## Background
A supplier of drive parts to machine builders needs a small strain wave gearhead: a coaxial 100:1 reducer with a flange output. Customers bolt it between a servo motor and the arm or turntable that it moves. Their load hangs directly on the output, with no other bearing. The maker is a precision machine shop whose finest gear hobs cut module 0.3.

## Goals
- Output torque: 7.8 N m rated at 2,000 rpm input, 28 N m repeated peak, 54 N m in an emergency stop.
- Input speed up to 8,500 rpm.
- Output loads, all at once: 1,093 N axial, 732 N radial, 27 N m of tilt.
- Output position within 2 minutes of arc.
- 7,000 hours at rated torque and speed.
- The motor, and later other motor faces, can be changed without opening the grease space.

## Constraints
- 1,500 a year.
- At most 85 mm from motor face to output face, and 0.9 kg without motor.
- Machine side: a 56 H7 bore, a 60 mm square mounting face and four M5 screws on a 70 mm circle. The output face stands 21 mm in front of the mounting face. Nothing behind that face may reach outside the square.
- Load side: a 40 mm flange with a 14 H7 centring recess and six M4 threads on a 30 mm circle.
- Motor side: a 30 mm pilot, four M4 screws on a 46 mm circle and a plain shaft 8 mm in diameter, 25 mm long. The motor gives 0.32 N m continuously and about three times that for short peaks.
- It works in any attitude, in dust and oil mist, and must not leak grease.

# The design

## What the loads ask for

The output bearing is the customer's only bearing, so it takes thrust, radial load and tilt together. The 54 N m stop runs from the load through the flexible gear into the ring gear and the machine. The motor side sees only about 1 N m.

At 2,000 rpm the flexible gear bends twice a turn: 2 × 2,000 × 60 × 7,000 = 1.7 billion times. Fatigue therefore governs it, as well as the emergency torque.

## Choices that set the layout

| Choice | Taken | Alternative at the brief's limits | Why it loses |
|---|---|---|---|
| Output bearing | One crossed roller row, 40.5 mm pitch circle | Two 40 × 52 × 7 ball bearings side by side | Centres 7 mm apart: 27 / 0.007 = 3.9 kN on each from tilt alone, and 14 of the 21 mm in front of the mounting face are gone |
| Filling the row | Radial hole with a plug | Outer ring split at the groove | Only 4.6 mm of wall outside the groove; an M3 head needs 5.5 |
| Flexible gear | Cup bolted to the output | Toothed sleeve in two ring gears | A second set of fine inner teeth adds play; the cup fits in 76 mm |
| Wave generator | Floats through an Oldham slider | Fixed to the input hub | The rear spigot's 0.02 mm play alone can shift it 0.01, two steps of the cam's grading |

From the motor, the stack is adapter 22 mm, rear ring 12, ring gear 10, housing 14, bearing ring 16.5 and 1.5 of output flange: 76 mm.

## Teeth finer than the hobs

With a tooth difference of two, 100:1 needs 200 teeth on the cup and 202 in the ring. At module 0.3 the cup would be 60 mm across, as wide as the whole gearhead. Module 0.175 gives 35 mm, so both gears are broached.

The cam lifts the rim 0.175 mm on each side. At the long axis the teeth overlap by 17.6 + 0.175 - 17.56 = 0.215 mm; at the short axis they clear by 0.135. The bent cup is a cone, so its tooth gaps rise 0.05 mm from the mouth inward to keep contact along the face.

## A cup that bends and has to carry 54 N m

The wall is 0.25 mm. Its shear is 54,000 / (2π × 17.125² × 0.25) = 117 MPa. The end wall is 0.2 mm thick out to the cylinder, and thickens toward 0.35 at the 23 mm boss. At 28 mm diameter its shear is 54,000 / (2π × 14² × 0.2) = 219 MPa. Kept at 0.2 to the foot of the boss's fillet, 25 mm across, it would reach 275. With bending and thrust added, the estimate is 490 MPa, to be tested.

Six M4 screws hold the boss. At 4.5 N m each gives about 4.5 / (0.2 × 0.004) = 5.6 kN. With friction of 0.12 they hold 6 × 5.6 × 0.12 × 8.5 = 34 N m: short of 54, and a quarter less preload from tightening scatter would leave 26, short of 28 too. Two opposite dowels take the rest in radial slots, so that the pilot alone centres the cup. Their 0.05 mm play lets a slip shift the output by 0.05 / 9, or 19 minutes of arc. The joint needs more friction before release, such as a coated shim.

## Keeping cup and ring gear on one axis

One through bore in the housing takes the spigots of the bearing ring and the ring gear. These and the cup's pilot have at most 0.01 mm of play each, so play shifts the two apart by at most 3 × 0.005 = 0.015 mm. Dowels are pressed into one part and loose in the other.

The ring gear's six M3 screws, at 2 N m and 3.3 kN, hold 6 × 3.3 × 0.12 × 24 = 57 N m by friction. Two dowels back them, as that barely clears 54.

## The output row

There are 26 rollers, 4 × 3.85 mm, leaning alternately. The worst one carries about 119 N from thrust, 290 from tilt and 159 from radial load: 570 N. On 2.9 mm of contact that is about 1,900 MPa, against a static limit of 4,000.

The joint behind lies 10 mm below the row, so it sees 27 + 7.3 = 34 N m. Its worst screw gets 2 × 34,300 / (6 × 24) + 1,093 / 6 = 660 N, against 2 kN of preload.

## From the motor shaft to the cam

A slit hub grips the plain shaft with one M3 screw: 3.3 kN × 0.12 × 8 mm = 3.2 N m before losses in bending the jaws, against a 1 N m motor peak. A 6802 bearing carries the hub. The Oldham slider lets the cam float 0.1 mm. Its two fits of 0.03 mm give 19 seconds of arc at the output, or 38 at their tolerance limit of 0.06.

At 28 N m and an assumed efficiency of 0.7 the input needs 28 / 70 = 0.40 N m, which the motor gives only for short peaks.

## Pieces, materials and what each process asks

| Piece | Material | Process and its demand |
|---|---|---|
| Housing | Aluminium A356-T6 | Gravity die cast, 2° draft; bore, seat, pilot and face turned in one chucking |
| Bearing ring, output flange | 100Cr6 | Turned, tracks induction hardened, ground; threads kept in soft steel |
| Loading plug | 100Cr6 | Turned, hardened, ground with its ring |
| Circular spline | Ductile iron | Turned, broached right through, spigot ground |
| Flexspline | 42CrMo4, 38 HRC | Turned in one chucking, broached on a taper plug, peened |
| Clamp plate | C45 | Turned and drilled |
| Wave cam | C45 | Turned, oval and slot milled |
| Oldham slider | 42CrMo4 | Milled, flats ground |
| Input hub | 42CrMo4 | Turned, slit, journal and flats ground |
| Rear ring, motor adapter | Aluminium 6061-T6 | Turned and drilled |

Aluminium is needed at the back: the adapter holds about 34 cm³, and steel would add 0.17 kg and pass 0.9 kg.

Bought parts are the rollers and separators, a 25 × 34 × 6 flexible ball bearing, the 6802, two lip seals, three O-rings, screws, pins, a washer and circlips.

## Keeping grease in and dirt out

Spring-loaded lip seals run on the 40 mm output flange and the hub's 17 mm neck. At 8,500 rpm the neck moves at π × 0.017 × 142 = 7.6 m/s. Each spigot carries a 1 mm O-ring in a 0.8 mm gap, 20% squeezed. The threads in the output are blind. The gearhead has no cables; they belong to the motor.

## Assembly and changing a motor

1. Nest the bearing ring and output flange face down. Feed the row through the loading hole, then pin the plug.
2. Fit the seal, housing, dowels, cup, clamp plate and ring gear.
3. From both gears' sizes, measured before they were fitted, choose one of five cam grades, 0.005 mm apart. Bond the flexible bearing to the cam.
4. Build the hub, slider and cam into the rear ring. Ease the cam into the cup while turning it, then screw down ring and adapter.

A key reaches the clamp screw through an 11 mm hole in the adapter, which needs a dust plug that isn't in the model yet. With the motor off, the adapter unscrews from its motor face; bearing and seal stay in the rear ring.

## Check against the brief

| Target | Verdict |
|---|---|
| 100:1 | Met, output reversed |
| 7.8 N m for 7,000 h | To be tested; flexible bearing estimated at 37,000 h in clean grease |
| 28 N m repeated | To be tested; cup fatigue factor estimated at 1.5; the cup joint needs more friction |
| 54 N m emergency | Not shown: the cup joint slips at about 34 N m and then relies on its dowels; to be tested once its friction is raised |
| 8,500 rpm | To be tested for heat and seal wear; the hub's neck still needs hardening to 55 HRC |
| Output loads together | Met as static loads: 1,900 of 4,000 MPa, 660 N of 2 kN; the row's life with all three at full value is to be tested |
| 2 minutes of arc | To be tested; tooth errors and wind-up must be added to the slider's 38 seconds |
| 85 mm, 0.9 kg | Met: 76 mm, 0.76 kg |
| Machine, load and motor faces; 60 mm square | Met: 56, 14 and 30 mm fits, screws on 70, 30 and 46 mm circles, output face 21 mm ahead; the widest part behind the flange is 59 mm |
| Motor change with grease closed | Met |
| Any attitude, dust, no leaks | To be tested with the access hole plugged |
| 1,500 a year | Not costed, and machine hours are to be worked out; broaches and casting mould are dedicated tools |

Weak spots:
- The motor's peak, 0.96 × 100 = 96 N m before losses, can overload the gear. The customer's drive must limit torque; the buyer has yet to confirm it.
- The clamp jaws are estimated at 425 MPa against 450 allowed: too close, so thicker jaws or a lower screw torque must be worked out.
- The front M3 heads press on the aluminium housing with an estimated 135 to 180 MPa, against a yield of 190. Creep in heat must be calculated, and the seats widened if preload fades.
- Cam grades and loading plugs are matched to their own gears and rings, so they can't be swapped freely.

design.py (build123d, millimetres) builds the pieces and their assembly, and ends with product, the parts list, where each made piece names the folder of its shop programs. Its other words: bodies: what moves as one, the first standing still; joins: how the copies of a body hold; joints: a tree, each at 0 in the pose drawn; flexible: thin and springy; couples: gears, screws, belts and cables; order: each copy with the way it comes from, and how far; show: about six seconds of the product at work; stands: false if it is held, hung or bolted down; mounted: what a wall, door or bench holds; bends: pressed aside as the other moves; part_of: the larger machine; carries: the load of its use; yearly: how many are made in a year; spec: the ratings, loads, sizes and flows of such a product; tools: tool points with their payload; tolerances: datums, sizes and fits that matter, by piece.

FILE: design.py
"""Strain wave gearhead, size 14, 100:1, with flange output and an adapter for a 40 mm servo motor."""
from math import copysign, cos, radians, sin, sqrt, tan

from build123d import *


# ---- The stack, from the motor face up
ADAPTER_D, ADAPTER_L = 59, 22
BODY_D, REAR_L, SPLINE_L = 58, 12, 10
COLLAR_L, SQUARE_T = 3, 8
HOUSING_L = COLLAR_L + SQUARE_T + COLLAR_L
RING_D, RING_L = 55.5, 16.5
OUTPUT_PROUD = 1.5
Z_REAR = ADAPTER_L
Z_SPLINE = Z_REAR + REAR_L
Z_HOUSING = Z_SPLINE + SPLINE_L
Z_RING = Z_HOUSING + HOUSING_L
Z_FACE = Z_RING + RING_L + OUTPUT_PROUD
EDGE, LEAD = 0.5, 0.3  # outside chamfers and lead-ins
FIT = 0.02  # clearance of a plain pilot, taken off the spigot; the bores are H7
GEAR_FIT = 0.005  # of the three pilots between cup and ring gear: H6 bores, ground spigots sorted to 0.01 of play at most, so 0.015 of offset in all

# ---- Threads by size: pitch, clearance hole, head diameter, key
PITCH = {3: 0.5, 4: 0.7, 5: 0.8}
CLEAR = {3: 3.4, 4: 4.3}
HEAD = {3: 5.5, 4: 7}
CAP_KEY, SET_KEY = {3: 2.5, 4: 3}, {3: 1.5, 5: 2.5}
POINT, MOUTH = 140, 0.2  # point of the carbide drills, chamfer of tapped holes

# ---- Joints between the rings: spigot, O-ring, dowel and M3 screws on one circle
# The housing has one through bore, which centres the bearing ring from above and the ring gear from below.
SPIGOT_D, SPIGOT_BORE, SPIGOT_L, REAR_SPIGOT_L, RECESS_L = 40, 36.6, 5, 3.3, 3.5
CORD, GROOVE_W, GROOVE_DEPTH, GROOVE_TIP = 1, 1.3, 0.8, 0.8  # the groove lies near the tip and leaves the centring land whole
# The bearing ring steps down into the housing's collar, so that its tapped holes end 2.4 from the raceway, in soft steel.
STEP_D, STEP_L, STEP_PLAY = 53.5, 3, 0.1
BODY_PCD, BODY_SCREW, BODY_SCREW_L, ADAPTER_SCREW_L, CBORE_D = 48, 3, 12, 25, 6
RING_SCREWS, SPLINE_SCREWS = (6, 30), (6, 0)  # count, first angle
REAR_SCREWS, ADAPTER_SCREWS = (4, 45), (4, 22.5)
HOUSING_CBORE, SPLINE_CBORE, REAR_CBORE, ADAPTER_CBORE = 3.5, 4.5, 5, 3.5
RING_TAP, HOUSING_TAP, SPLINE_TAP, REAR_TAP = 5.5, 7.5, 6, 7.5
DOWEL_D, DOWEL_L, DOWEL_HOLE, DOWEL_PLAY = 3, 6, 3.3, 0.1  # m6 in an H7 hole of one part and loose in the other: the pilot alone centres
REAR_DOWEL, ADAPTER_DOWEL = (1, 90), (1, 180)
SPLINE_DOWELS = (2, 15)  # these two carry the ring gear's torque if the joint slips

# ---- Machine face of size 14: pilot 56 h7, square 60, four M5 on a 70 circle
PILOT_D, SQUARE, MOUNT_PCD, MOUNT_HOLE, MOUNTS = 56, 60, 70, 5.5, (4, 45)
CORNER_D, CORNER_R, PILOT_FILLET, CAST_FILLET, DRAFT = 78.5, 3, 0.5, 0.8, 2
HOUSING_SEAT = HOUSING_L - STEP_L

# ---- Output face of size 14: flange 40, centring recess 14 H7, six M4 on a 30 circle
OUTPUT_D, CENTRE_D, CENTRE_L = 40, 14, 5  # depth of the recess and of the holes
OUTPUT_PCD, OUTPUT_SCREW, OUTPUT_TAP, OUTPUT_HOLES = 30, 4, 7, (6, 0)
OUTPUT_ANGLE = 6
SEAL_D, SEAL_L, SEAL_SUNK, SEAL_PRESS = 50, 4, 0.2, 0.2  # rotary shaft seal 40 x 50 x 4, in an H8 seat with the oversize of DIN 3760
SEAL_FLOOR = RING_L - SEAL_SUNK - SEAL_L

# ---- Cross roller bearing
ROW_PCD, Z_ROW = 40.5, Z_FACE - 11
ROLLERS, ROLLER_D, ROLLER_L, ROLLER_EDGE = 26, 4, 3.85, 0.25  # the grade of roller sets the preload
SEPARATOR_D, SEPARATOR_WEB = 3.2, 0.75  # webs are graded to leave 2 to 2.5 round the row: the last roller goes in, and no separator can topple
RING_BORE, RING_LEDGE = 41, 3
VEE = ROLLER_D * cos(radians(45))  # from the row's middle to the apex of each groove
RELIEF_W, RELIEF = 1, 2.9  # width of the grinding relief, and its floor from the row's middle
RING_ROW = Z_ROW - Z_RING
PLUG_D, PLUG_ANGLE, PLUG_OUT, PLUG_PLAY = 5.5, 75, 27.5, 0.005  # ground to its hole, and a numbered pair with its ring
PLUG_L = PLUG_OUT - RING_BORE / 2
PLUG_SLOT_W, PLUG_SLOT_DEPTH, PLUG_SLOT_OFFSET = 1, 0.5, 1  # off centre, so that a driver puts the plug back the way it was ground
PIN_D, PIN_L, PIN_R, PIN_HOLE, PIN_CLEAR = 2, 16, 25, 14.1, 2.3  # the pin's free end clocks the ring in the housing, and is gripped to draw it
PORTS, PORT_SCREW, PORT_SCREW_L, PORT_SINK, PORT_SUNK, PORT_TAP = (2, -66), 3, 2, 4.4, 0.45, 3.2
PORT_PASSAGE, PORT_DEPTH = 0.8, 5  # opens into the relief and leaves both flanks whole

# ---- Strain wave gear
MODULE, CUP_TEETH, RING_TEETH = 0.175, 200, 202
RATIO = CUP_TEETH / (CUP_TEETH - RING_TEETH)  # input turns for one of the output: -100
LIFT = MODULE * (RING_TEETH - CUP_TEETH) / 2  # of the rim over the balls: teeth mesh 0.21 deep on the cam's long axis, and clear by 0.13 on the short one
ROOT_R, FLANK_R, PRESSURE_ANGLE, GAP_DEPTH = 0.11, 0.45, 8, 0.36  # S profile of both gears: a full round root that runs into a convex flank
CUP_TIP_D, CUP_ROOT_D = 35.2, 34.55  # the root at the cup's mouth
SPLINE_TIP_D, SPLINE_ROOT_D = 35.12, 35.77
# The bent cup is a cone, lifted 0.21 at its mouth and 0.145 at the teeth's inner end. Its tooth gaps rise against that,
# so that the flanks meet within 0.003 across the whole face, and the tips enter mesh with 0.018 to spare.
TOOTH_RISE = 0.05
CUP_BORE, CUP_WALL, CUP_L, CUP_CORNER, FACE_W = 34, 0.25, 23.5, 1, 6.5
DIAPHRAGM, DIAPHRAGM_ROOT, KNEE_D, KNEE_R = 0.2, 0.35, 28, 8  # thin where it flexes, thickening toward the boss where the shear is highest
BOSS_D, BOSS_T, BOSS_BORE, BOSS_FILLET = 23, 2.4, 11, 1
CUP_D, CUP_FLOOR = CUP_BORE + 2 * CUP_WALL, CUP_L - BOSS_T
TOOTH_LEAD, TOOTH_RUNOUT = 0.2, 1
CUP_MOUTH_D, CUP_MOUTH_L = 34.2, 0.4  # with the bearing's own chamfer, a lead-in of 0.4 for LIFT + FLOAT
CUP_PCD, CUP_SCREW, CUP_SCREW_L, CUP_SCREWS, CUP_TAP = 17, 4, 10, (6, 0), 6.7
CUP_DOWEL_PCD, CUP_DOWELS, CUP_DOWEL_HOLE = 18, (2, 30), 4  # two opposite dowels share what friction leaves of an emergency stop
CUP_SLOT_PLAY = 0.05  # each ground dowel hole and each milled face of a slot is held within 0.01 from the pilot, so any cup fits any flange
CUP_SLOT_W, CUP_SLOT_L = DOWEL_D + CUP_SLOT_PLAY, 3.3  # radial: the dowels take torque, and leave the centring to the pilot
PLATE_T, PLATE_EDGE, PLATE_BORE = 2, 0.8, 11.1
WAVE_SUNK = 0.5  # the ring gear's teeth begin where the wave bearing backs the rim
Z_RIM = Z_SPLINE + RECESS_L - WAVE_SUNK
Z_BOSS = Z_RIM + CUP_L
OUTPUT_L, OUTPUT_ROW = Z_FACE - Z_BOSS, Z_ROW - Z_BOSS
PAD_L, OUTPUT_PILOT_L = 1, 4

# ---- Wave generator and Oldham coupling
WAVE_BORE, WAVE_W, WAVE_RING, BALLS, BALL_D = 25, 6, 1, 23, 3.175
Z_WAVE = Z_RIM + WAVE_SUNK
# Cams are cut in five grades. Cup and ring gear are measured over pins, and get the grade that just preloads their teeth before its bearing is pressed on.
CAM_GRADES = (-0.01, -0.005, 0, 0.005, 0.01)
CAM_PRESS, CAM_LIP_D, CAM_LIP = 0.01, 26.5, 1  # a light press, gauged within 0.01 on the mean of the oval's axes: the flexible bearing's normal radial clearance takes it up
CAM_RECESS_D, CAM_WEB = 19, 4
SLIDER_D, SLIDER_AF, SLIDER_T, SLIDER_R, WINDOW_L = 24, 19, 3, 2, 16
SLIDE, FLOAT = 0.03, 0.1  # play of the sliding faces (19 seconds of arc at the output), and the cam's radial freedom
SLOT_BAND, FLATS_BAND = 0.01, 0.005  # plus or minus, on each milled and each ground sliding face: any slider fits any cam and hub
DRIVE_AF, STUB_D = 9, 8
CAM_SEAT, CAM_FLOOR, CAM_BORE = SLIDER_T + CAM_LIP, SLIDER_T + CAM_WEB, STUB_D + 2 * FLOAT
CAM_L, Z_CAM = CAM_SEAT + WAVE_W, Z_WAVE - CAM_SEAT
WASHER_D, WASHER_T = 14, 1
CLIP_T, CLIP_GROOVE_D, CLIP_GROOVE_W = 0.8, 7.6, 0.9  # DIN 471, shaft 8

# ---- Input hub, its bearing and its seal
BEARING_BORE, BEARING_D, BEARING_W, Z_BEARING = 15, 24, 5, 25
INNER_RING_D, OUTER_RING_BORE, SHOULDER_BORE = 17.9, 18.3, 21.5
SNAP_T, SNAP_W, SNAP_GROOVE_W, SHAFT_GROOVE_D, BORE_GROOVE_D = 1.2, 1.75, 1.3, 14.4, 24.8
REAR_PILOT_L, CHAMBER_D, CHAMBER_Z = 2.5, 34, 10.5
INPUT_SEAL_D, INPUT_SEAL_FLOOR = 25, SEAL_SUNK + SEAL_L - REAR_PILOT_L  # rotary shaft seal 17 x 25 x 4 on the hub's neck; the bearing runs in the gear's grease
JOURNAL_D, SEAT_D = BEARING_BORE + 0.01, BEARING_D  # m5 and H7 for the 6802 bearing; each ring lies between a shoulder and a circlip
REAR_SEAT = Z_BEARING - Z_REAR
REAR_GROOVE = REAR_SEAT + BEARING_W
CLAMP_D, CLAMP_L, NECK_D, SHANK_D = 21, 9, 17, 14.8
CLAMP_SCREW, CLAMP_SCREW_L, CLAMP_OFFSET, CLAMP_SEAT = 3, 10, 6.8, 4
SLIT_W, CROSS_SLIT_W, CROSS_SLIT_PAST = 1.5, 1, 3.5
INPUT_ANGLE = -17  # the clamp screw points at the access hole

# ---- Motor face for a 40 mm servo: pilot 30 H7, four M4 on a 46 circle, shaft 8 x 25
MOTOR_PILOT_D, MOTOR_PILOT_L, MOTOR_PCD, MOTOR_SCREW, MOTOR_TAP, MOTOR_HOLES = 30, 4, 46, 4, 8, (4, 45)
MOTOR_SHAFT_D, MOTOR_SHAFT_L = 8, 25

# ---- Flat and access hole of the adapter
CAVITY_D, FLAT, ACCESS_D, Z_ACCESS = 38, 27.25, 11, 13
FILL_SCREW, FILL_SCREW_L, FILL_Z, FILL_SINK, FILL_SUNK, FILL_TAP = 5, 5, 7.5, 6.5, 3.5, 9.8
FILL_ANGLE, FILL_PASSAGE, FILL_PCD = -90, 2.5, 30

# ---- Heights on the hub, from its clamp end
Z_HUB = Z_ACCESS - CLAMP_L / 2
HUB_SEAT = Z_BEARING - Z_HUB
HUB_GROOVE = HUB_SEAT + BEARING_W
HUB_DRIVE = Z_CAM - Z_HUB
HUB_STUB = HUB_DRIVE + SLIDER_T - 0.2  # the cam rests on the slider, clear of the flats
HUB_CLIP = HUB_DRIVE + CAM_FLOOR + WASHER_T
HUB_L = HUB_CLIP + 2
HUB_BORE_L = MOTOR_SHAFT_L + 1 - Z_HUB


# ---------------------------------------------------------------- shared features
def half_section(*corners):
    """Outline of a turned piece from corners (diameter, height), or (diameter, height, chamfer or fillet, size)."""
    with BuildSketch(Plane.XZ) as section:
        Polygon(*[(d / 2, z) for d, z, *_ in corners], align=None)
        for d, z, *edge in corners:
            if edge:
                edge[0](section.vertices().sort_by_distance((d / 2, z, 0))[0], edge[1])
    return section.sketch


def o_ring_z(z, length):
    """Middle of the groove in a spigot that stands on the face at z; a negative length points down."""
    return z + length - copysign(GROOVE_TIP + GROOVE_W / 2, length)


def spigot(z, length, fit):
    """Corners of a spigot with its O-ring groove, from the face at z to the tip."""
    d, root = SPIGOT_D - fit, SPIGOT_D - 2 * GROOVE_DEPTH
    near, far = (o_ring_z(z, length) + side * copysign(GROOVE_W / 2, length) for side in (-1, 1))
    return [(d, z), (d, near), (root, near), (root, far), (d, far), (d, z + length, chamfer, LEAD)]


def raceway(land_d, z, side, stock=0):
    """Corners of a 90 degree groove with its relief, rising; side is 1 in the outer ring and -1 in the inner."""
    apex = ROW_PCD + side * 2 * (VEE - stock / cos(radians(45)))
    mouth, root, floor = abs(apex - land_d) / 2, apex - side * RELIEF_W, ROW_PCD + side * 2 * RELIEF
    return [(land_d, z - mouth), (root, z - RELIEF_W / 2), (floor, z - RELIEF_W / 2), (floor, z + RELIEF_W / 2), (root, z + RELIEF_W / 2), (land_d, z + mouth)]


def angles(pattern):
    count, first = pattern
    return [first + 360 * k / count for k in range(count)]


def on_circle(pcd, pattern, z, up=True):
    """Places on a bolt circle, in a face that looks up or down."""
    return [Rot(0, 0, a) * Pos(pcd / 2, 0, z) * Rot(0 if up else 180, 0, 0) for a in angles(pattern)]


def radial(angle, r, z):
    """A place on the side of a ring, looking outward."""
    return Rot(0, 0, angle) * Pos(r, 0, z) * Rot(0, 90, 0)


def tip(d):
    """Length of a drill's point."""
    return d / 2 / tan(radians(POINT / 2))


def core(size):
    return size - PITCH[size]


def drill_depth(size, thread):
    return thread + 1.6 * PITCH[size]


def ream_drill(d, depth):
    """Diameter and depth of the drilled hole under a reamer."""
    return d - 0.2, depth + 0.6


class DrilledHole(BasePartObject):
    """A hole of steps (diameter, depth) that ends in the drill's point, with a 90 degree mouth of diameter sink."""

    def __init__(self, *steps, sink=0):
        z, corners = EDGE, [(0, EDGE)]
        if sink > steps[0][0]:
            z, corners = (steps[0][0] - sink) / 2, [*corners, (sink + 2 * EDGE, EDGE)]
        for d, depth in steps:
            corners += [(d, z), (d, z := -depth)]
        outline = Wire.make_polygon([(c / 2, 0, h) for c, h in [*corners, (0, z - tip(d))]])
        super().__init__(Solid.revolve(Face(outline), 360, Axis.Z), mode=Mode.SUBTRACT)


class TappedHole(DrilledHole):
    def __init__(self, size, thread, sink=0):
        super().__init__((size, thread), (core(size), drill_depth(size, thread)), sink=sink or size + 2 * MOUTH)


class DowelHole(DrilledHole):
    def __init__(self, depth=DOWEL_HOLE, d=DOWEL_D):
        super().__init__((d, depth), ream_drill(d, depth), sink=d + 2 * LEAD)


class SlipHole(DrilledHole):
    """Takes the free end of a dowel."""

    def __init__(self):
        super().__init__((DOWEL_D + DOWEL_PLAY, DOWEL_HOLE), sink=DOWEL_D + 2 * LEAD)


class ScrewHole(DrilledHole):
    def __init__(self, counterbore, through):
        super().__init__((CBORE_D, counterbore), (CLEAR[BODY_SCREW], through))


def tooth_gap():
    """The gap between two teeth, with its root at the origin and its mouth toward +x."""
    c, s = cos(radians(PRESSURE_ANGLE)), sin(radians(PRESSURE_ANGLE))
    x, y = ROOT_R * (1 - s), ROOT_R * c  # where root and flank meet
    mouth = y + FLANK_R * c - sqrt(FLANK_R ** 2 - (GAP_DEPTH - x + FLANK_R * s) ** 2)
    with BuildSketch() as gap:
        with BuildLine():
            ThreePointArc((x, -y), (0, 0), (x, y))
            for side in (1, -1):
                TangentArc((x, side * y), (GAP_DEPTH, side * mouth), tangent=(c, side * s))
            Line((GAP_DEPTH, -mouth), (GAP_DEPTH, mouth))
        make_face()
    return gap.sketch


# A tooth of the cup stands in a gap of the ring gear at each end of the cam's long axis.
SPLINE_GAPS, CUP_GAPS = (RING_TEETH, INPUT_ANGLE), (CUP_TEETH, INPUT_ANGLE - OUTPUT_ANGLE + 180 / CUP_TEETH)
# Outside of the cup, from the teeth to the boss
CUP_BACK = [(CUP_D, FACE_W + TOOTH_RUNOUT), (CUP_D, CUP_FLOOR + DIAPHRAGM, fillet, CUP_CORNER + CUP_WALL),
            (KNEE_D, CUP_FLOOR + DIAPHRAGM, fillet, KNEE_R), (BOSS_D, CUP_FLOOR + DIAPHRAGM_ROOT, fillet, BOSS_FILLET), (BOSS_D, CUP_L)]


def oval(d):
    """Half axes of a ring of diameter d that the cam has bent."""
    return d / 2 + LIFT, d / 2 - LIFT


def square_outline(inset=0):
    """The square flange with its clipped and blended corners."""
    with BuildSketch() as outline:
        Rectangle(SQUARE - 2 * inset, SQUARE - 2 * inset)
        Circle(CORNER_D / 2 - inset, mode=Mode.INTERSECT)
        fillet(outline.vertices(), CORNER_R - inset)
    return outline.sketch


# ---------------------------------------------------------------- made pieces
def make_output_flange():
    """Output face, seal track and inner race in one piece; its origin is the seat of the cup."""
    with BuildPart() as flange:
        revolve(half_section(
            (0, -OUTPUT_PILOT_L), (BOSS_BORE - GEAR_FIT, -OUTPUT_PILOT_L, chamfer, EDGE), (BOSS_BORE - GEAR_FIT, 0, fillet, LEAD),  # pilot of the cup
            (BOSS_D, 0), (BOSS_D, PAD_L), (OUTPUT_D, PAD_L, chamfer, LEAD), *raceway(OUTPUT_D, OUTPUT_ROW, -1),
            (OUTPUT_D, OUTPUT_L, chamfer, EDGE), (CENTRE_D, OUTPUT_L, chamfer, LEAD),
            (CENTRE_D, OUTPUT_L - CENTRE_L, fillet, EDGE), (0, OUTPUT_L - CENTRE_L)), Axis.Z)
        with Locations(on_circle(OUTPUT_PCD, OUTPUT_HOLES, OUTPUT_L)):
            TappedHole(OUTPUT_SCREW, OUTPUT_TAP)
        with Locations(on_circle(CUP_PCD, CUP_SCREWS, 0, up=False)):  # blind, to keep the grease in
            TappedHole(CUP_SCREW, CUP_TAP, sink=CUP_SCREW)
        with Locations(on_circle(CUP_DOWEL_PCD, CUP_DOWELS, 0, up=False)):
            DowelHole(CUP_DOWEL_HOLE)
    return flange.part


def make_bearing_ring():
    """The black nose: outer race and seat of the lip seal. It seats on its step; the shoulder stands just clear of the collar."""
    with BuildPart() as ring:
        revolve(half_section(
            (SPIGOT_BORE, -STEP_L - SPIGOT_L), *spigot(-STEP_L, -SPIGOT_L, GEAR_FIT)[::-1], (STEP_D, -STEP_L, chamfer, LEAD), (STEP_D, STEP_PLAY),
            (RING_D, STEP_PLAY, chamfer, LEAD), (RING_D, RING_L, chamfer, LEAD),
            (SEAL_D, RING_L, chamfer, EDGE), (SEAL_D, SEAL_FLOOR, fillet, EDGE), (RING_BORE, SEAL_FLOOR, chamfer, LEAD),
            *raceway(RING_BORE, RING_ROW, 1)[::-1], (RING_BORE, RING_LEDGE, fillet, EDGE), (SPIGOT_BORE, RING_LEDGE, chamfer, LEAD)), Axis.Z)
        with Locations([radial(a, RING_D / 2, RING_ROW) for a in angles(PORTS)]):
            TappedHole(PORT_SCREW, PORT_TAP, sink=PORT_SINK)
            DrilledHole((PORT_PASSAGE, PORT_DEPTH))
        with Locations(radial(PLUG_ANGLE, RING_D / 2, RING_ROW)):  # loading hole for the rollers, its inner edge broken 0.1
            DrilledHole((PLUG_D, (RING_D - ROW_PCD) / 2 + 1))
        with Locations(on_circle(2 * PIN_R, (1, PLUG_ANGLE), -STEP_L, up=False)):
            DrilledHole((PIN_D, PIN_HOLE), sink=PIN_D + 2 * MOUTH)
        with Locations(on_circle(BODY_PCD, RING_SCREWS, -STEP_L, up=False)):
            TappedHole(BODY_SCREW, RING_TAP)
    return ring.part


def make_loading_plug():
    # Pinned into the loading hole and ground with the ring, so that the raceway runs through it flush
    bearing_axis = Pos(0, 0, PLUG_OUT) * Rot(0, 90, 0)
    with BuildPart() as plug:
        revolve(half_section((0, 0), (PLUG_D - PLUG_PLAY, 0, chamfer, LEAD), (PLUG_D - PLUG_PLAY, PLUG_L), (0, PLUG_L)), Axis.Z)
        revolve(bearing_axis * half_section((ROW_PCD, -VEE), (ROW_PCD + 2 * VEE, 0), (ROW_PCD, VEE)), Axis((0, 0, PLUG_OUT), (1, 0, 0)), mode=Mode.SUBTRACT)
        with BuildSketch(Plane.XY.offset(PLUG_OUT - ROW_PCD / 2 - RELIEF)):  # relief
            Rectangle(RELIEF_W, 2 * PLUG_D)
        extrude(amount=RELIEF, mode=Mode.SUBTRACT)
        with BuildSketch():  # driver slot
            with Locations((PLUG_SLOT_OFFSET, 0)):
                Rectangle(PLUG_SLOT_W, 2 * PLUG_D)
        extrude(amount=PLUG_SLOT_DEPTH, mode=Mode.SUBTRACT)
        with Locations(radial(0, 0, PLUG_OUT - PIN_R)):
            Hole(PIN_D / 2)
    return plug.part


def make_housing():
    """Gravity die casting with the square flange; the flange's sides, its back and the rear collar stay as cast."""
    face, slope = COLLAR_L + SQUARE_T, tan(radians(DRAFT))
    with BuildPart() as housing:
        loft([Pos(0, 0, COLLAR_L) * square_outline(SQUARE_T * slope), Pos(0, 0, face) * square_outline()])
        chamfer(housing.edges().group_by(Axis.Z)[-1], LEAD)
        chamfer(housing.edges().group_by(Axis.Z)[0], EDGE)
        revolve(half_section(
            (0, 0), (PILOT_D, 0), (PILOT_D + 2 * COLLAR_L * slope, COLLAR_L, fillet, CAST_FILLET), (PILOT_D + 2, COLLAR_L),
            (PILOT_D + 2, face), (PILOT_D - FIT, face, fillet, PILOT_FILLET), (PILOT_D - FIT, HOUSING_L, chamfer, LEAD), (0, HOUSING_L)), Axis.Z)
        revolve(half_section(  # the bore for both spigots, and the seat of the bearing ring
            (0, 0), (SPIGOT_D + 2 * EDGE, 0), (SPIGOT_D, EDGE), (SPIGOT_D, HOUSING_SEAT, chamfer, EDGE), (STEP_D + STEP_PLAY, HOUSING_SEAT),
            (STEP_D + STEP_PLAY, HOUSING_L - LEAD), (STEP_D + STEP_PLAY + 2 * LEAD, HOUSING_L), (0, HOUSING_L)), Axis.Z, mode=Mode.SUBTRACT)
        with Locations(on_circle(MOUNT_PCD, MOUNTS, face)):
            DrilledHole((MOUNT_HOLE, HOUSING_L), sink=MOUNT_HOLE + 2 * MOUTH)
        with Locations(on_circle(BODY_PCD, RING_SCREWS, 0, up=False)):
            ScrewHole(HOUSING_CBORE, HOUSING_SEAT)
        with Locations(on_circle(BODY_PCD, SPLINE_SCREWS, 0, up=False)):
            TappedHole(BODY_SCREW, HOUSING_TAP)
        with Locations(on_circle(BODY_PCD, SPLINE_DOWELS, 0, up=False)):
            SlipHole()
        with Locations(on_circle(2 * PIN_R, (1, PLUG_ANGLE), HOUSING_SEAT)):
            DrilledHole((PIN_CLEAR, DOWEL_HOLE))
    return housing.part


def make_circular_spline():
    """The black band: the fixed ring gear."""
    top, gap = SPLINE_L + SPIGOT_L, tooth_gap()
    with BuildPart() as spline:
        revolve(half_section(
            (SPIGOT_D, 0, chamfer, LEAD), (BODY_D, 0, chamfer, LEAD), (BODY_D, SPLINE_L, chamfer, EDGE),
            *spigot(SPLINE_L, SPIGOT_L, GEAR_FIT), (SPIGOT_BORE, top), (SPIGOT_BORE, SPLINE_L), (SPLINE_TIP_D, SPLINE_L, chamfer, EDGE),
            (SPLINE_TIP_D, RECESS_L), (SPIGOT_D, RECESS_L)), Axis.Z)
        with Locations(on_circle(BODY_PCD, SPLINE_SCREWS, 0, up=False)):
            ScrewHole(SPLINE_CBORE, SPLINE_L)
        with Locations(on_circle(BODY_PCD, REAR_SCREWS, 0, up=False)):
            TappedHole(BODY_SCREW, SPLINE_TAP)
        with Locations(on_circle(BODY_PCD, REAR_DOWEL, 0, up=False)):
            SlipHole()
        with Locations(on_circle(BODY_PCD, SPLINE_DOWELS, SPLINE_L)):
            DowelHole()
        with BuildSketch():
            with PolarLocations(SPLINE_ROOT_D / 2, *SPLINE_GAPS):
                add(gap, rotation=180)
        extrude(amount=SPLINE_L, mode=Mode.SUBTRACT)
    return spline.part


def make_flexspline():
    # The cup is drawn round, as it is made; the wave generator bends its rim by LIFT into the ring gear
    lead = Plane((CUP_ROOT_D / 2, 0, 0), x_dir=(FACE_W, 0, -TOOTH_RISE), z_dir=(TOOTH_RISE, 0, FACE_W))
    gap = extrude(lead.offset(-EDGE) * tooth_gap(), amount=FACE_W + TOOTH_RUNOUT + EDGE)
    with BuildPart() as cup:
        revolve(half_section(
            (BOSS_BORE, CUP_FLOOR), (CUP_BORE, CUP_FLOOR, fillet, CUP_CORNER), (CUP_BORE, CUP_MOUTH_L), (CUP_MOUTH_D, 0),
            (CUP_TIP_D, 0, chamfer, TOOTH_LEAD), (CUP_TIP_D, FACE_W), *CUP_BACK, (BOSS_BORE, CUP_L, chamfer, EDGE)), Axis.Z)  # the chamfer clears the pilot's fillet
        with Locations(on_circle(CUP_PCD, CUP_SCREWS, CUP_L)):
            Hole(CLEAR[CUP_SCREW] / 2)
        with BuildSketch(Plane.XY.offset(CUP_L)):
            with PolarLocations(CUP_DOWEL_PCD / 2, *CUP_DOWELS):
                SlotOverall(CUP_SLOT_L, CUP_SLOT_W)
        extrude(amount=-BOSS_T, mode=Mode.SUBTRACT)
        with PolarLocations(0, *CUP_GAPS):  # 200 teeth, pot broached on a taper plug because the module is finer than the shop's hobs
            add(gap, mode=Mode.SUBTRACT)
    return cup.part


def make_clamp_plate():
    # No wider than the boss and rounded toward the cup, so that the diaphragm flexes freely
    with BuildPart() as plate:
        revolve(half_section((PLATE_BORE, 0), (BOSS_D, 0), (BOSS_D, PLATE_T, fillet, PLATE_EDGE), (PLATE_BORE, PLATE_T, chamfer, LEAD)), Axis.Z)
        with Locations(on_circle(CUP_PCD, CUP_SCREWS, PLATE_T)):
            Hole(CLEAR[CUP_SCREW] / 2)
    return plate.part


def make_wave_cam():
    # The oval plug of the wave generator, with the Oldham slot across its hub
    with BuildPart() as cam:
        revolve(half_section((0, 0), (CAM_LIP_D, 0, chamfer, LEAD), (CAM_LIP_D, CAM_SEAT), (0, CAM_SEAT)), Axis.Z)
        with BuildSketch(Plane.XY.offset(CAM_SEAT)):
            Ellipse(*oval(WAVE_BORE + CAM_PRESS))
        extrude(amount=WAVE_W)
        chamfer(cam.edges().group_by(Axis.Z)[-1], LEAD)
        with Locations((0, 0, CAM_L)):
            CounterBoreHole(CAM_BORE / 2, CAM_RECESS_D / 2, CAM_L - CAM_FLOOR)
        with BuildSketch():
            Rectangle(SLIDER_AF, CAM_LIP_D)
        extrude(amount=SLIDER_T, mode=Mode.SUBTRACT)
    return cam.part


def make_oldham_slider():
    # Slides along x on the hub's flats and along y in the cam's slot
    with BuildPart() as slider:
        with BuildSketch():
            Circle(SLIDER_D / 2)
            Rectangle(SLIDER_AF - SLIDE, SLIDER_D, mode=Mode.INTERSECT)
            RectangleRounded(WINDOW_L, DRIVE_AF, SLIDER_R, mode=Mode.SUBTRACT)
        extrude(amount=SLIDER_T)
    return slider.part


def make_input_hub():
    # Slit clamp for the motor shaft, seal track, bearing journal, Oldham flats and the stub on which the cam floats
    with BuildPart() as hub:
        revolve(half_section(
            (0, 0), (CLAMP_D, 0, chamfer, EDGE), (CLAMP_D, CLAMP_L), (NECK_D, CLAMP_L), (NECK_D, HUB_SEAT, chamfer, LEAD),
            (JOURNAL_D, HUB_SEAT), (JOURNAL_D, HUB_GROOVE), (SHAFT_GROOVE_D, HUB_GROOVE), (SHAFT_GROOVE_D, HUB_GROOVE + SNAP_GROOVE_W),
            (SHANK_D, HUB_GROOVE + SNAP_GROOVE_W), (SHANK_D, HUB_STUB, chamfer, LEAD),
            (STUB_D, HUB_STUB), (STUB_D, HUB_CLIP), (CLIP_GROOVE_D, HUB_CLIP), (CLIP_GROOVE_D, HUB_CLIP + CLIP_GROOVE_W),
            (STUB_D, HUB_CLIP + CLIP_GROOVE_W), (STUB_D, HUB_L, chamfer, LEAD), (0, HUB_L)), Axis.Z)
        with Locations(Rot(180, 0, 0)):  # 8 H7 for the motor shaft
            DrilledHole((MOTOR_SHAFT_D, HUB_BORE_L), ream_drill(MOTOR_SHAFT_D, HUB_BORE_L), sink=MOTOR_SHAFT_D + 2 * EDGE)
        with BuildSketch(Plane.XY.offset(HUB_DRIVE)):  # Oldham flats
            Circle(CLAMP_D / 2)
            Rectangle(CLAMP_D, DRIVE_AF - SLIDE, mode=Mode.SUBTRACT)
        extrude(amount=SLIDER_T, mode=Mode.SUBTRACT)
        with BuildSketch():  # slit
            Rectangle(CLAMP_D, SLIT_W, align=(Align.MIN, Align.CENTER))
        extrude(amount=CLAMP_L, mode=Mode.SUBTRACT)
        with BuildSketch(Plane.XY.offset(CLAMP_L)):  # the cross slit frees both jaws
            with Locations((-CROSS_SLIT_PAST, 0)):
                Rectangle(CLAMP_D, CLAMP_D, align=(Align.MIN, Align.CENTER))
        extrude(amount=CROSS_SLIT_W, mode=Mode.SUBTRACT)
        with Locations(Pos(CLAMP_OFFSET, -CLAMP_D / 2, CLAMP_L / 2) * Rot(90, 0, 0)):  # clear in one jaw, tapped in the other
            DrilledHole((CBORE_D, CLAMP_D / 2 - CLAMP_SEAT), (CLEAR[CLAMP_SCREW], CLAMP_D / 2), (CLAMP_SCREW, CLAMP_D))
    return hub.part


def make_rear_ring():
    """Carries the input bearing and the input seal, and closes the grease room."""
    with BuildPart() as ring:
        revolve(half_section(
            (INPUT_SEAL_D, -REAR_PILOT_L, chamfer, EDGE), (CAVITY_D - FIT, -REAR_PILOT_L, chamfer, LEAD), (CAVITY_D - FIT, 0),  # pilot of the adapter
            (BODY_D, 0, chamfer, EDGE), (BODY_D, REAR_L, chamfer, LEAD), *spigot(REAR_L, REAR_SPIGOT_L, FIT),
            (SPIGOT_BORE, REAR_L + REAR_SPIGOT_L), (SPIGOT_BORE, REAR_L), (CHAMBER_D, REAR_L), (CHAMBER_D, CHAMBER_Z),
            (SEAT_D, CHAMBER_Z, chamfer, LEAD), (SEAT_D, REAR_GROOVE + SNAP_GROOVE_W), (BORE_GROOVE_D, REAR_GROOVE + SNAP_GROOVE_W),
            (BORE_GROOVE_D, REAR_GROOVE), (SEAT_D, REAR_GROOVE), (SEAT_D, REAR_SEAT), (SHOULDER_BORE, REAR_SEAT),
            (SHOULDER_BORE, INPUT_SEAL_FLOOR), (INPUT_SEAL_D, INPUT_SEAL_FLOOR, fillet, LEAD)), Axis.Z)
        with Locations(radial(FILL_ANGLE, BODY_D / 2, FILL_Z)):
            TappedHole(FILL_SCREW, FILL_TAP, sink=FILL_SINK)
            DrilledHole((FILL_PASSAGE, (BODY_D - FILL_PCD) / 2))
        with Locations(on_circle(FILL_PCD, (1, FILL_ANGLE), CHAMBER_Z)):  # from the port up into the grease room
            DrilledHole((FILL_PASSAGE, CHAMBER_Z - FILL_Z))
        with Locations(on_circle(BODY_PCD, REAR_SCREWS, 0, up=False)):
            ScrewHole(REAR_CBORE, REAR_L)
        with Locations(on_circle(BODY_PCD, ADAPTER_SCREWS, 0, up=False)):
            TappedHole(BODY_SCREW, REAR_TAP)
        with Locations(on_circle(BODY_PCD, ADAPTER_DOWEL, 0, up=False)):
            SlipHole()
        with Locations(on_circle(BODY_PCD, REAR_DOWEL, REAR_L)):
            DowelHole()
    return ring.part


def make_motor_adapter():
    """Takes the motor; a key reaches the clamp screw through the hole in its flat."""
    with BuildPart() as adapter:
        revolve(half_section(
            (MOTOR_PILOT_D, 0, chamfer, EDGE), (ADAPTER_D, 0, chamfer, EDGE), (ADAPTER_D, ADAPTER_L, chamfer, EDGE),
            (CAVITY_D, ADAPTER_L, chamfer, EDGE), (CAVITY_D, MOTOR_PILOT_L), (MOTOR_PILOT_D, MOTOR_PILOT_L, chamfer, LEAD)), Axis.Z)
        with BuildSketch(Plane.YZ):  # the flat, with both its edges broken
            Polygon((LEAD - FLAT, 0), (-FLAT, LEAD), (-FLAT, ADAPTER_L - LEAD), (LEAD - FLAT, ADAPTER_L), (-ADAPTER_D, ADAPTER_L), (-ADAPTER_D, 0), align=None)
        extrude(amount=ADAPTER_D / 2, both=True, mode=Mode.SUBTRACT)
        with Locations(radial(-90, FLAT, Z_ACCESS)):
            DrilledHole((ACCESS_D, FLAT - MOTOR_PILOT_D / 2), sink=ACCESS_D + 2 * LEAD)
        with Locations(on_circle(MOTOR_PCD, MOTOR_HOLES, 0, up=False)):
            TappedHole(MOTOR_SCREW, MOTOR_TAP)
        with Locations(on_circle(BODY_PCD, ADAPTER_SCREWS, 0, up=False)):
            ScrewHole(ADAPTER_CBORE, ADAPTER_L)
        with Locations(on_circle(BODY_PCD, ADAPTER_DOWEL, ADAPTER_L)):
            DowelHole()
    return adapter.part


# ---------------------------------------------------------------- bought pieces
def make_cap_screw(size, length):
    with BuildPart() as screw:
        revolve(half_section((0, -length), (size, -length, chamfer, 0.12 * size), (size, 0), (HEAD[size], 0), (HEAD[size], size, chamfer, LEAD), (0, size)), Axis.Z)
        with BuildSketch(Plane.XY.offset(size)):
            RegularPolygon(CAP_KEY[size] / 2, 6, major_radius=False)
        extrude(amount=-0.55 * size, mode=Mode.SUBTRACT)
    return screw.part


def make_set_screw(size, length):
    with BuildPart() as screw:
        revolve(half_section((0, -length), (size, -length, chamfer, 0.12 * size), (size, 0, chamfer, 0.08 * size), (0, 0)), Axis.Z)
        with BuildSketch():
            RegularPolygon(SET_KEY[size] / 2, 6, major_radius=False)
        extrude(amount=-0.4 * length, mode=Mode.SUBTRACT)
    return screw.part


def make_pin(d, length, edge, bore=0):
    """A dowel, roller or spring pin."""
    with BuildPart() as pin:
        revolve(half_section((bore, 0), (d, 0, chamfer, edge), (d, length, chamfer, edge), (bore, length)), Axis.Z)
    return pin.part


def make_plain_ring(bore, d, width):
    with BuildPart() as ring:
        revolve(half_section((bore, 0), (d, 0), (d, width), (bore, width)), Axis.Z)
    return ring.part


def make_separator():
    # A moulded disc with two crossed hollows, one for each neighbouring roller
    with BuildPart() as separator:
        Cylinder(SEPARATOR_D / 2, ROLLER_D)
        with Locations(*[Pos(0, 0, side * (ROLLER_D + SEPARATOR_WEB) / 2) * turn for side, turn in ((1, Rot(90, 0, 0)), (-1, Rot(0, 90, 0)))]):
            Cylinder(ROLLER_D / 2, ROLLER_D, mode=Mode.SUBTRACT)
    return separator.part


def make_o_ring(d):
    with BuildPart() as o_ring:
        Torus((d - CORD) / 2, CORD / 2)
    return o_ring.part


def make_lip_seal(d, seat):
    """Rubber on a steel case, closed side out; the garter spring presses the lip, drawn 0.15 into its track."""
    outside = seat + SEAL_PRESS
    with BuildPart() as seal:
        revolve(half_section(
            (seat - 1.8, 0), (outside, 0, chamfer, EDGE), (outside, SEAL_L, chamfer, LEAD), (d + 3, SEAL_L), (d + 2.4, 3), (d + 1, 2.4),
            (d - 0.3, 1.1), (d + 0.8, 0.4), (d + 2.4, 0.4), (d + 2.4, 2), (d + 4.4, 3), (seat - 1.8, 3)), Axis.Z)
        with Locations((0, 0, 1.2)):
            Torus(d / 2 + 1.5, 0.5)
    return seal.part


def make_wave_bearing_inner():
    # Inner ring, balls and snap cage of the flexible bearing, oval as they sit on the cam
    row = (WAVE_BORE + CUP_BORE) / 2
    a, b = oval(row)
    with BuildPart() as inner:
        with BuildSketch():
            Ellipse(*oval(WAVE_BORE + 2 * WAVE_RING))
            Ellipse(*oval(WAVE_BORE), mode=Mode.SUBTRACT)
        extrude(amount=WAVE_W)
        with BuildSketch(Plane.XY.offset(0.5)):
            Ellipse(*oval(row + 1.2))
            Ellipse(*oval(row - 1.2), mode=Mode.SUBTRACT)
        extrude(amount=1.6)
        with Locations([(a * cos(radians(t)), b * sin(radians(t)), WAVE_W / 2) for t in angles((BALLS, 0))]):
            Sphere(BALL_D / 2)
    return inner.part


def make_wave_bearing_outer():
    # The thin outer ring, round like the cup that it lines; the balls on the long axis are drawn LIFT into it
    with BuildPart() as outer:
        land = CUP_BORE - 2 * WAVE_RING
        revolve(half_section((land, 0), (CUP_BORE, 0, chamfer, LEAD), (CUP_BORE, WAVE_W, chamfer, LEAD), (land, WAVE_W)), Axis.Z)
        with Locations((0, 0, WAVE_W / 2)):
            Torus((WAVE_BORE + CUP_BORE) / 4, BALL_D / 2, mode=Mode.SUBTRACT)
    return outer.part


def make_snap_ring(bore):
    # Flat wire without lugs, so that the rings on hub and housing pass each other
    with BuildPart() as ring:
        with BuildSketch():
            Circle(bore / 2 + SNAP_W)
            Circle(bore / 2, mode=Mode.SUBTRACT)
            Rectangle(bore, 0.2 * bore, align=(Align.MIN, Align.CENTER), mode=Mode.SUBTRACT)
        extrude(amount=SNAP_T)
    return ring.part


def make_circlip():
    r = CLIP_GROOVE_D / 2
    with BuildPart() as clip:
        with BuildSketch():
            with Locations((-0.3, 0)):
                Circle(r + 1.2)
            with Locations((r + 1.4, 1.6), (r + 1.4, -1.6)):
                Circle(1.4)
                Circle(0.6, mode=Mode.SUBTRACT)
            Circle(r, mode=Mode.SUBTRACT)
            Rectangle(2 * r, 0.8, align=(Align.MIN, Align.CENTER), mode=Mode.SUBTRACT)
        extrude(amount=CLIP_T)
    return clip.part

# ---------------------------------------------------------------- assembly
# The row starts and ends at the loading hole; it is filled from the far side.
ROLLER_ANGLES = angles((ROLLERS, PLUG_ANGLE))
SEPARATOR_ANGLES = angles((ROLLERS, PLUG_ANGLE + 180 / ROLLERS))
DOWELS = [(SPLINE_DOWELS, Z_HOUSING), (REAR_DOWEL, Z_SPLINE), (ADAPTER_DOWEL, Z_REAR)]
SPIGOTS = [(Z_RING - STEP_L, -SPIGOT_L), (Z_HOUSING, SPIGOT_L), (Z_SPLINE, REAR_SPIGOT_L)]

if __name__ == "__main__":
    out, inp = Rot(0, 0, OUTPUT_ANGLE), Rot(0, 0, INPUT_ANGLE)
    roller, separator, dowel = make_pin(ROLLER_D, ROLLER_L, ROLLER_EDGE), make_separator(), make_pin(DOWEL_D, DOWEL_L, LEAD)
    body_screw, adapter_screw = make_cap_screw(BODY_SCREW, BODY_SCREW_L), make_cap_screw(BODY_SCREW, ADAPTER_SCREW_L)
    cup_screw, port_plug, o_ring = make_cap_screw(CUP_SCREW, CUP_SCREW_L), make_set_screw(PORT_SCREW, PORT_SCREW_L), make_o_ring(SPIGOT_D)
    body_screws = [place for pattern, z in ((RING_SCREWS, Z_HOUSING + HOUSING_CBORE), (SPLINE_SCREWS, Z_SPLINE + SPLINE_CBORE), (REAR_SCREWS, Z_REAR + REAR_CBORE))
                   for place in on_circle(BODY_PCD, pattern, z, up=False)]
    half_pitch = 180 / ROLLERS  # each separator leans by this, square to both its rollers
    separator_r = ROW_PCD / 2 * cos(radians(half_pitch)) ** 3
    assembly = Compound(children=[
        Pos(0, 0, Z_HOUSING) * make_housing(),  # Housing-1
        Pos(0, 0, Z_RING) * make_bearing_ring(),  # Bearing ring-1
        Pos(0, 0, Z_SPLINE) * make_circular_spline(),  # Circular spline-1
        Pos(0, 0, Z_REAR) * make_rear_ring(),  # Rear ring-1
        Pos(0, 0, 0) * make_motor_adapter(),  # Motor adapter-1
        out * Pos(0, 0, Z_BOSS) * make_output_flange(),  # Output flange-1
        out * Pos(0, 0, Z_RIM) * make_flexspline(),  # Flexspline-1
        out * Pos(0, 0, Z_BOSS - BOSS_T - PLATE_T) * make_clamp_plate(),  # Clamp plate-1
        inp * Pos(0, 0, Z_HUB) * make_input_hub(),  # Input hub-1
        inp * Pos(0, 0, Z_CAM) * make_oldham_slider(),  # Oldham slider-1
        inp * Pos(0, 0, Z_CAM) * make_wave_cam(),  # Wave cam-1
        radial(PLUG_ANGLE, PLUG_OUT, Z_ROW) * Rot(180, 0, 0) * make_loading_plug(),  # Loading plug-1
        *[Rot(0, 0, a) * Pos(ROW_PCD / 2, 0, Z_ROW) * Rot(0, 45 + 90 * k, 0) * Pos(0, 0, -ROLLER_L / 2) * roller for k, a in enumerate(ROLLER_ANGLES)],  # Roller
        *[Rot(0, 0, a) * Pos(separator_r, 0, Z_ROW) * Rot(half_pitch * (-1) ** k, 0, 0) * Rot(0, 135 + 90 * k, 0) * Rot(-90, 0, 0) * separator for k, a in enumerate(SEPARATOR_ANGLES)],  # Separator
        Rot(0, 0, PLUG_ANGLE) * Pos(PIN_R, 0, Z_RING - STEP_L + PIN_HOLE - LEAD - PIN_L) * make_pin(PIN_D, PIN_L, MOUTH, bore=1),  # Plug pin-1
        *[radial(a, RING_D / 2 - PORT_SUNK, Z_ROW) * port_plug for a in angles(PORTS)],  # Port plug
        radial(FILL_ANGLE, BODY_D / 2 - FILL_SUNK, Z_REAR + FILL_Z) * make_set_screw(FILL_SCREW, FILL_SCREW_L),  # Filling plug-1
        Pos(0, 0, Z_RING + SEAL_FLOOR) * make_lip_seal(OUTPUT_D, SEAL_D),  # Lip seal-1
        Pos(0, 0, Z_REAR + INPUT_SEAL_FLOOR) * Rot(180, 0, 0) * make_lip_seal(NECK_D, INPUT_SEAL_D),  # Input seal-1
        *[Pos(0, 0, o_ring_z(z, length)) * o_ring for z, length in SPIGOTS],  # Body O-ring
        inp * Pos(0, 0, Z_WAVE) * make_wave_bearing_inner(),  # Wave bearing inner-1
        Pos(0, 0, Z_WAVE) * make_wave_bearing_outer(),  # Wave bearing outer-1
        Pos(0, 0, Z_BEARING) * make_plain_ring(BEARING_BORE, INNER_RING_D, BEARING_W),  # Input bearing inner-1
        Pos(0, 0, Z_BEARING) * make_plain_ring(OUTER_RING_BORE, BEARING_D, BEARING_W),  # Input bearing outer-1
        inp * Pos(0, 0, Z_BEARING + BEARING_W) * make_snap_ring(SHAFT_GROOVE_D),  # Hub snap ring-1
        Pos(0, 0, Z_BEARING + BEARING_W) * make_snap_ring(BORE_GROOVE_D - 2 * SNAP_W),  # Bore snap ring-1
        Pos(0, 0, Z_HUB + HUB_CLIP - WASHER_T) * make_plain_ring(STUB_D + 0.1, WASHER_D, WASHER_T),  # Cam washer-1
        inp * Pos(0, 0, Z_HUB + HUB_CLIP) * make_circlip(),  # Cam circlip-1
        inp * Pos(CLAMP_OFFSET, -CLAMP_SEAT, Z_ACCESS) * Rot(90, 0, 0) * make_cap_screw(CLAMP_SCREW, CLAMP_SCREW_L),  # Clamp screw-1
        *[out * place * cup_screw for place in on_circle(CUP_PCD, CUP_SCREWS, Z_BOSS - BOSS_T - PLATE_T, up=False)],  # Cup screw
        *[place * body_screw for place in body_screws],  # Body screw
        *[place * adapter_screw for place in on_circle(BODY_PCD, ADAPTER_SCREWS, ADAPTER_CBORE, up=False)],  # Adapter screw
        *[place * dowel for pattern, z in DOWELS for place in on_circle(BODY_PCD, pattern, z - DOWEL_L / 2)],  # Dowel
        *[out * place * dowel for place in on_circle(CUP_DOWEL_PCD, CUP_DOWELS, Z_BOSS - BOSS_T)],  # Dowel
    ])


def copies(name, first, last):
    return [f"{name}-{k}" for k in range(first, last + 1)]


def outward(angle):
    return [cos(radians(angle)), sin(radians(angle)), 0]


def put(names, way, travel=30):
    return {"put": [names] if isinstance(names, str) else names, "from": way, "travel": travel}


def row_steps():
    """Each roller and separator drops through the loading hole and is pushed round the groove."""
    row = [(f"{name}-{k + 1}", (PLUG_ANGLE - a + 180) % 360 - 180) for name, places in (("Roller", ROLLER_ANGLES), ("Separator", SEPARATOR_ANGLES)) for k, a in enumerate(places)]
    row.sort(key=lambda item: -abs(item[1]))
    steps = [{**put(name, outward(PLUG_ANGLE), 12), "turn": {"at": [0, 0, Z_ROW], "axis": UP, "angle": turn}} for name, turn in row[:-1]]
    closed_up = {name: [SEPARATOR_D / 4 * v for v in outward(PLUG_ANGLE + side)] for name, side in (("Separator-1", 90), (f"Separator-{ROLLERS}", -90))}
    return [*steps, {**put("Roller-1", outward(PLUG_ANGLE), 12), "aside": closed_up}]  # the whole row closes up to let the last roller in


# Ratings at the output: 7.8 N m at 2,000 rpm in, 28 N m repeated peak, 54 N m in an emergency; 8,500 rpm in at most.
# The gearhead is sold without motor, brake or encoder, so it has no drives and no cables.
RATED_NM, EMERGENCY_NM, TILT_NM, RADIAL_N, AXIAL_N, MOTOR_NM = 7.8, 54, 27, 732, 1093, 0.32
UP, DOWN = [0, 0, 1], [0, 0, -1]
WAVE_BEARING = "flexible ball bearing 25 x 34 x 6 for wave generators"
product = {
    "name": "Strain wave gearhead, size 14, 100:1",
    "yearly": 1500,
    "pieces": {
        "Housing": {"folder": "housing", "material": "aluminium A356", "finish": "aluminium"},  # solution treated and aged to T6 at the foundry
        "Bearing ring": {"folder": "bearing_ring", "material": "bearing steel 100Cr6", "finish": "blackened steel"},
        "Output flange": {"folder": "output_flange", "material": "bearing steel 100Cr6", "finish": "blackened steel"},
        "Loading plug": {"folder": "loading_plug", "material": "bearing steel 100Cr6", "finish": "blackened steel"},
        "Circular spline": {"folder": "circular_spline", "material": "ductile iron", "finish": "blackened steel"},  # pearlitic, EN-GJS-700-2
        "Flexspline": {"folder": "flexspline", "material": "alloy steel 42CrMo4", "finish": "steel", "flexible": True},
        "Clamp plate": {"folder": "clamp_plate", "material": "steel C45", "finish": "steel"},
        "Wave cam": {"folder": "wave_cam", "material": "steel C45", "finish": "steel"},
        "Oldham slider": {"folder": "oldham_slider", "material": "alloy steel 42CrMo4", "finish": "steel"},
        "Input hub": {"folder": "input_hub", "material": "alloy steel 42CrMo4", "finish": "blackened steel"},
        "Rear ring": {"folder": "rear_ring", "material": "aluminium 6061-T6", "finish": "aluminium"},
        "Motor adapter": {"folder": "motor_adapter", "material": "aluminium 6061-T6", "finish": "aluminium"},
        "Roller": {"bought": "cylindrical bearing roller 4 x 3.85, 60 HRC, ground and graded", "material": "bearing steel 100Cr6", "finish": "steel"},
        "Separator": {"bought": "cross roller separator for 4 mm rollers", "material": "PA6", "finish": "white plastic"},
        "Plug pin": {"bought": "coiled spring pin ISO 8748 2 x 16, heavy duty", "material": "spring steel", "finish": "blackened steel"},
        "Port plug": {"bought": "ISO4026 M3x2", "finish": "blackened steel"},
        "Filling plug": {"bought": "ISO4026 M5x5", "finish": "blackened steel"},
        "Lip seal": {"bought": "rotary shaft seal 40 x 50 x 4 NBR with garter spring", "material": "rubber NBR", "finish": "black rubber", "grams": 4},
        "Input seal": {"bought": "rotary shaft seal 17 x 25 x 4 NBR with garter spring", "material": "rubber NBR", "finish": "black rubber", "grams": 1.5},
        "Body O-ring": {"bought": "ORING 38x1", "material": "rubber NBR"},
        "Wave bearing inner": {"bought": WAVE_BEARING, "material": "bearing steel 100Cr6", "finish": "steel", "grams": 7.5},  # with the balls and cage, which orbit on their own
        "Wave bearing outer": {"bought": WAVE_BEARING, "material": "bearing steel 100Cr6", "finish": "steel", "grams": 4.5, "flexible": True},
        "Input bearing inner": {"bought": "BEARING 6802"},
        "Input bearing outer": {"bought": "BEARING 6802"},
        "Hub snap ring": {"bought": "circlip SW 15, flat wire, for shafts", "material": "spring steel", "finish": "blackened steel", "flexible": True},
        "Bore snap ring": {"bought": "circlip SB 24, flat wire, for bores", "material": "spring steel", "finish": "blackened steel", "flexible": True},
        "Cam washer": {"bought": "shim washer DIN 988 8 x 14 x 1", "material": "spring steel", "finish": "steel"},
        "Cam circlip": {"bought": "circlip DIN 471 8 x 0.8", "material": "spring steel", "finish": "blackened steel", "flexible": True},
        # All cap screws are class 12.9 with a locking patch: M4 at 4.5 N m, M3 at 2 N m where the head bears on iron or steel and at 1.2 on aluminium
        "Clamp screw": {"bought": "ISO4762 M3x10", "finish": "blackened steel"},
        "Cup screw": {"bought": "ISO4762 M4x10", "finish": "blackened steel"},
        "Body screw": {"bought": "ISO4762 M3x12", "finish": "blackened steel"},
        "Adapter screw": {"bought": "ISO4762 M3x25", "finish": "blackened steel"},
        "Dowel": {"bought": "hardened dowel pin DIN 6325 3 m6 x 6", "material": "bearing steel 100Cr6", "finish": "steel"},
    },
    "bodies": {
        "case": ["Housing-1"],  # takes the rollers and separators too, which orbit at half the output's speed
        # slider and cam turn with the hub, but also float 0.1 across it
        "input": ["Input hub-1", "Clamp screw-1", "Input bearing inner-1", "Hub snap ring-1", "Oldham slider-1", "Wave cam-1",
                  "Wave bearing inner-1", "Cam washer-1", "Cam circlip-1"],
        "output": ["Output flange-1", "Flexspline-1", "Clamp plate-1", "Wave bearing outer-1", *copies("Cup screw", 1, 6), *copies("Dowel", 5, 6)],
    },
    "joins": [
        ["Lip seal-1", "Bearing ring-1", "press"], ["Input seal-1", "Rear ring-1", "press"], ["Plug pin-1", "Bearing ring-1", "press"],
        ["Input bearing inner-1", "Input hub-1", "press"],
        ["Wave bearing inner-1", "Wave cam-1", "press"],  # set with anaerobic retaining compound, so that the thin ring can't walk off the oval
        # m6 in H7 is a light drive fit; the closed joint keeps each dowel in
        ["Dowel-1", "Circular spline-1", "press"], ["Dowel-2", "Circular spline-1", "press"], ["Dowel-3", "Rear ring-1", "press"],
        ["Dowel-4", "Motor adapter-1", "press"], ["Dowel-5", "Output flange-1", "press"], ["Dowel-6", "Output flange-1", "press"],
        # anaerobic sealant, which locks the three screw plugs and keeps the grease in
        ["Port plug-1", "Bearing ring-1", "glue"], ["Port plug-2", "Bearing ring-1", "glue"], ["Filling plug-1", "Rear ring-1", "glue"],
        ["Hub snap ring-1", "Input hub-1", "snap"], ["Bore snap ring-1", "Rear ring-1", "snap"], ["Cam circlip-1", "Input hub-1", "snap"],
    ],
    "joints": [
        {"name": "input", "type": "hinge", "on": "case", "moves": "input", "at": [0, 0, Z_BEARING + BEARING_W / 2], "axis": UP},
        {"name": "output", "type": "hinge", "on": "case", "moves": "output", "at": [0, 0, Z_ROW], "axis": UP},
    ],
    # The cam has no teeth: through the flexible bearing it bends the cup's teeth into those of Circular spline-1
    "couples": [{"follows": "output", "drive": "input", "ratio": 1 / RATIO, "between": ["Flexspline-1", "Wave cam-1"]}],
    "bends": [["Wave bearing outer-1", "Wave bearing inner-1"]],
    "order": [  # lithium grease goes into the roller row, the cup, the teeth and the coupling on the way
        {"put": ["Bearing ring-1"]},
        put("Output flange-1", UP),  # a stepped nest on both front faces centres it and lines up the two grooves while the row is filled
        *row_steps(),
        put("Loading plug-1", outward(PLUG_ANGLE), 12),
        put("Plug pin-1", DOWN),  # once the preload is checked, sealant is wicked in round plug and pin
        *[put(f"Port plug-{k + 1}", outward(a), 10) for k, a in enumerate(angles(PORTS))],
        put("Lip seal-1", UP),
        put("Body O-ring-1", DOWN),
        put("Housing-1", DOWN),
        put(copies("Body screw", 1, 6), DOWN),
        put(copies("Dowel", 5, 6), DOWN),
        put("Flexspline-1", DOWN),  # boss and seat degreased: their friction carries the working torque
        put("Clamp plate-1", DOWN),
        put(copies("Cup screw", 1, 6), DOWN, 40),
        {"group": "ring gear", "steps": [{"put": ["Circular spline-1"]}, put(copies("Dowel", 1, 2), UP), put("Body O-ring-2", UP)]},
        put("@ring gear", DOWN),
        put(copies("Body screw", 7, 12), DOWN),
        {"group": "wave generator", "steps": [{"put": ["Wave cam-1"]}, put(["Wave bearing inner-1", "Wave bearing outer-1"], UP)]},
        {"group": "input side", "steps": [
            {"put": ["Rear ring-1"]}, put(["Input bearing inner-1", "Input bearing outer-1"], UP), put("Bore snap ring-1", UP), put("Input seal-1", DOWN),
            put("Input hub-1", DOWN, 40), put("Clamp screw-1", outward(INPUT_ANGLE - 90)), put("Hub snap ring-1", UP),
            put("Oldham slider-1", UP), put("@wave generator", UP), put("Cam washer-1", UP), put("Cam circlip-1", UP),
            put("Dowel-3", UP), put("Body O-ring-3", UP)]},
        put("@input side", DOWN),
        put(copies("Body screw", 13, 16), DOWN),
        put("Filling plug-1", outward(FILL_ANGLE), 15),
        {"group": "adapter", "steps": [{"put": ["Motor adapter-1"]}, put("Dowel-4", UP)]},
        put("@adapter", DOWN),
        put(copies("Adapter screw", 1, 4), DOWN, 35),
    ],
    "show": [{"move": {"input": 720}, "seconds": 1.2}, {"move": {"input": 270 * -RATIO}, "seconds": 3.3}, {"move": {"input": 180 * -RATIO}, "seconds": 1.5}],
    "tolerances": {
        "Wave cam": {"features": [{"at": [side * SLIDER_AF / 2, 0, SLIDER_T / 2], "place": SLOT_BAND} for side in (1, -1)]},
        "Oldham slider": {"features": [{"at": [0, side * DRIVE_AF / 2, SLIDER_T / 2], "place": SLOT_BAND} for side in (1, -1)]
                          + [{"at": [side * (SLIDER_AF - SLIDE) / 2, 0, SLIDER_T / 2], "place": FLATS_BAND} for side in (1, -1)]},
        "Input hub": {"features": [{"at": [0, side * (DRIVE_AF - SLIDE) / 2, HUB_DRIVE + SLIDER_T / 2], "place": FLATS_BAND} for side in (1, -1)]},
    },
    "stands": False, "mounted": ["Housing-1"], "part_of": "servo axis of a machine or robot",
    "tools": [{"on": "Output flange-1", "at": [0, 0, Z_FACE], "payload_kg": round(AXIAL_N / 9.81)}],
    "carries": [{"on": ["Output flange-1"], "newtons": AXIAL_N}],
    "spec": {
        "size": [SQUARE, SQUARE, Z_FACE], "grams": 760,
        "mates": [["Housing-1", f"PCD {MOUNT_PCD}"], ["Output flange-1", f"PCD {OUTPUT_PCD}"], ["Motor adapter-1", f"PCD {MOTOR_PCD}"]],
        "work": [{"drive": "input", "by": "motor", "out": "output", "travel": 360 / -RATIO, "newtons": 1000 * RATED_NM, "rated": 1000 * MOTOR_NM}],
        "loads": [{"joint": "output", "newton_metres": EMERGENCY_NM},
                  {"on": "Output flange-1", "newtons": RADIAL_N, "way": [1, 0, 0], "at": [0, 0, Z_ROW + 1000 * TILT_NM / RADIAL_N]}],
    },
}
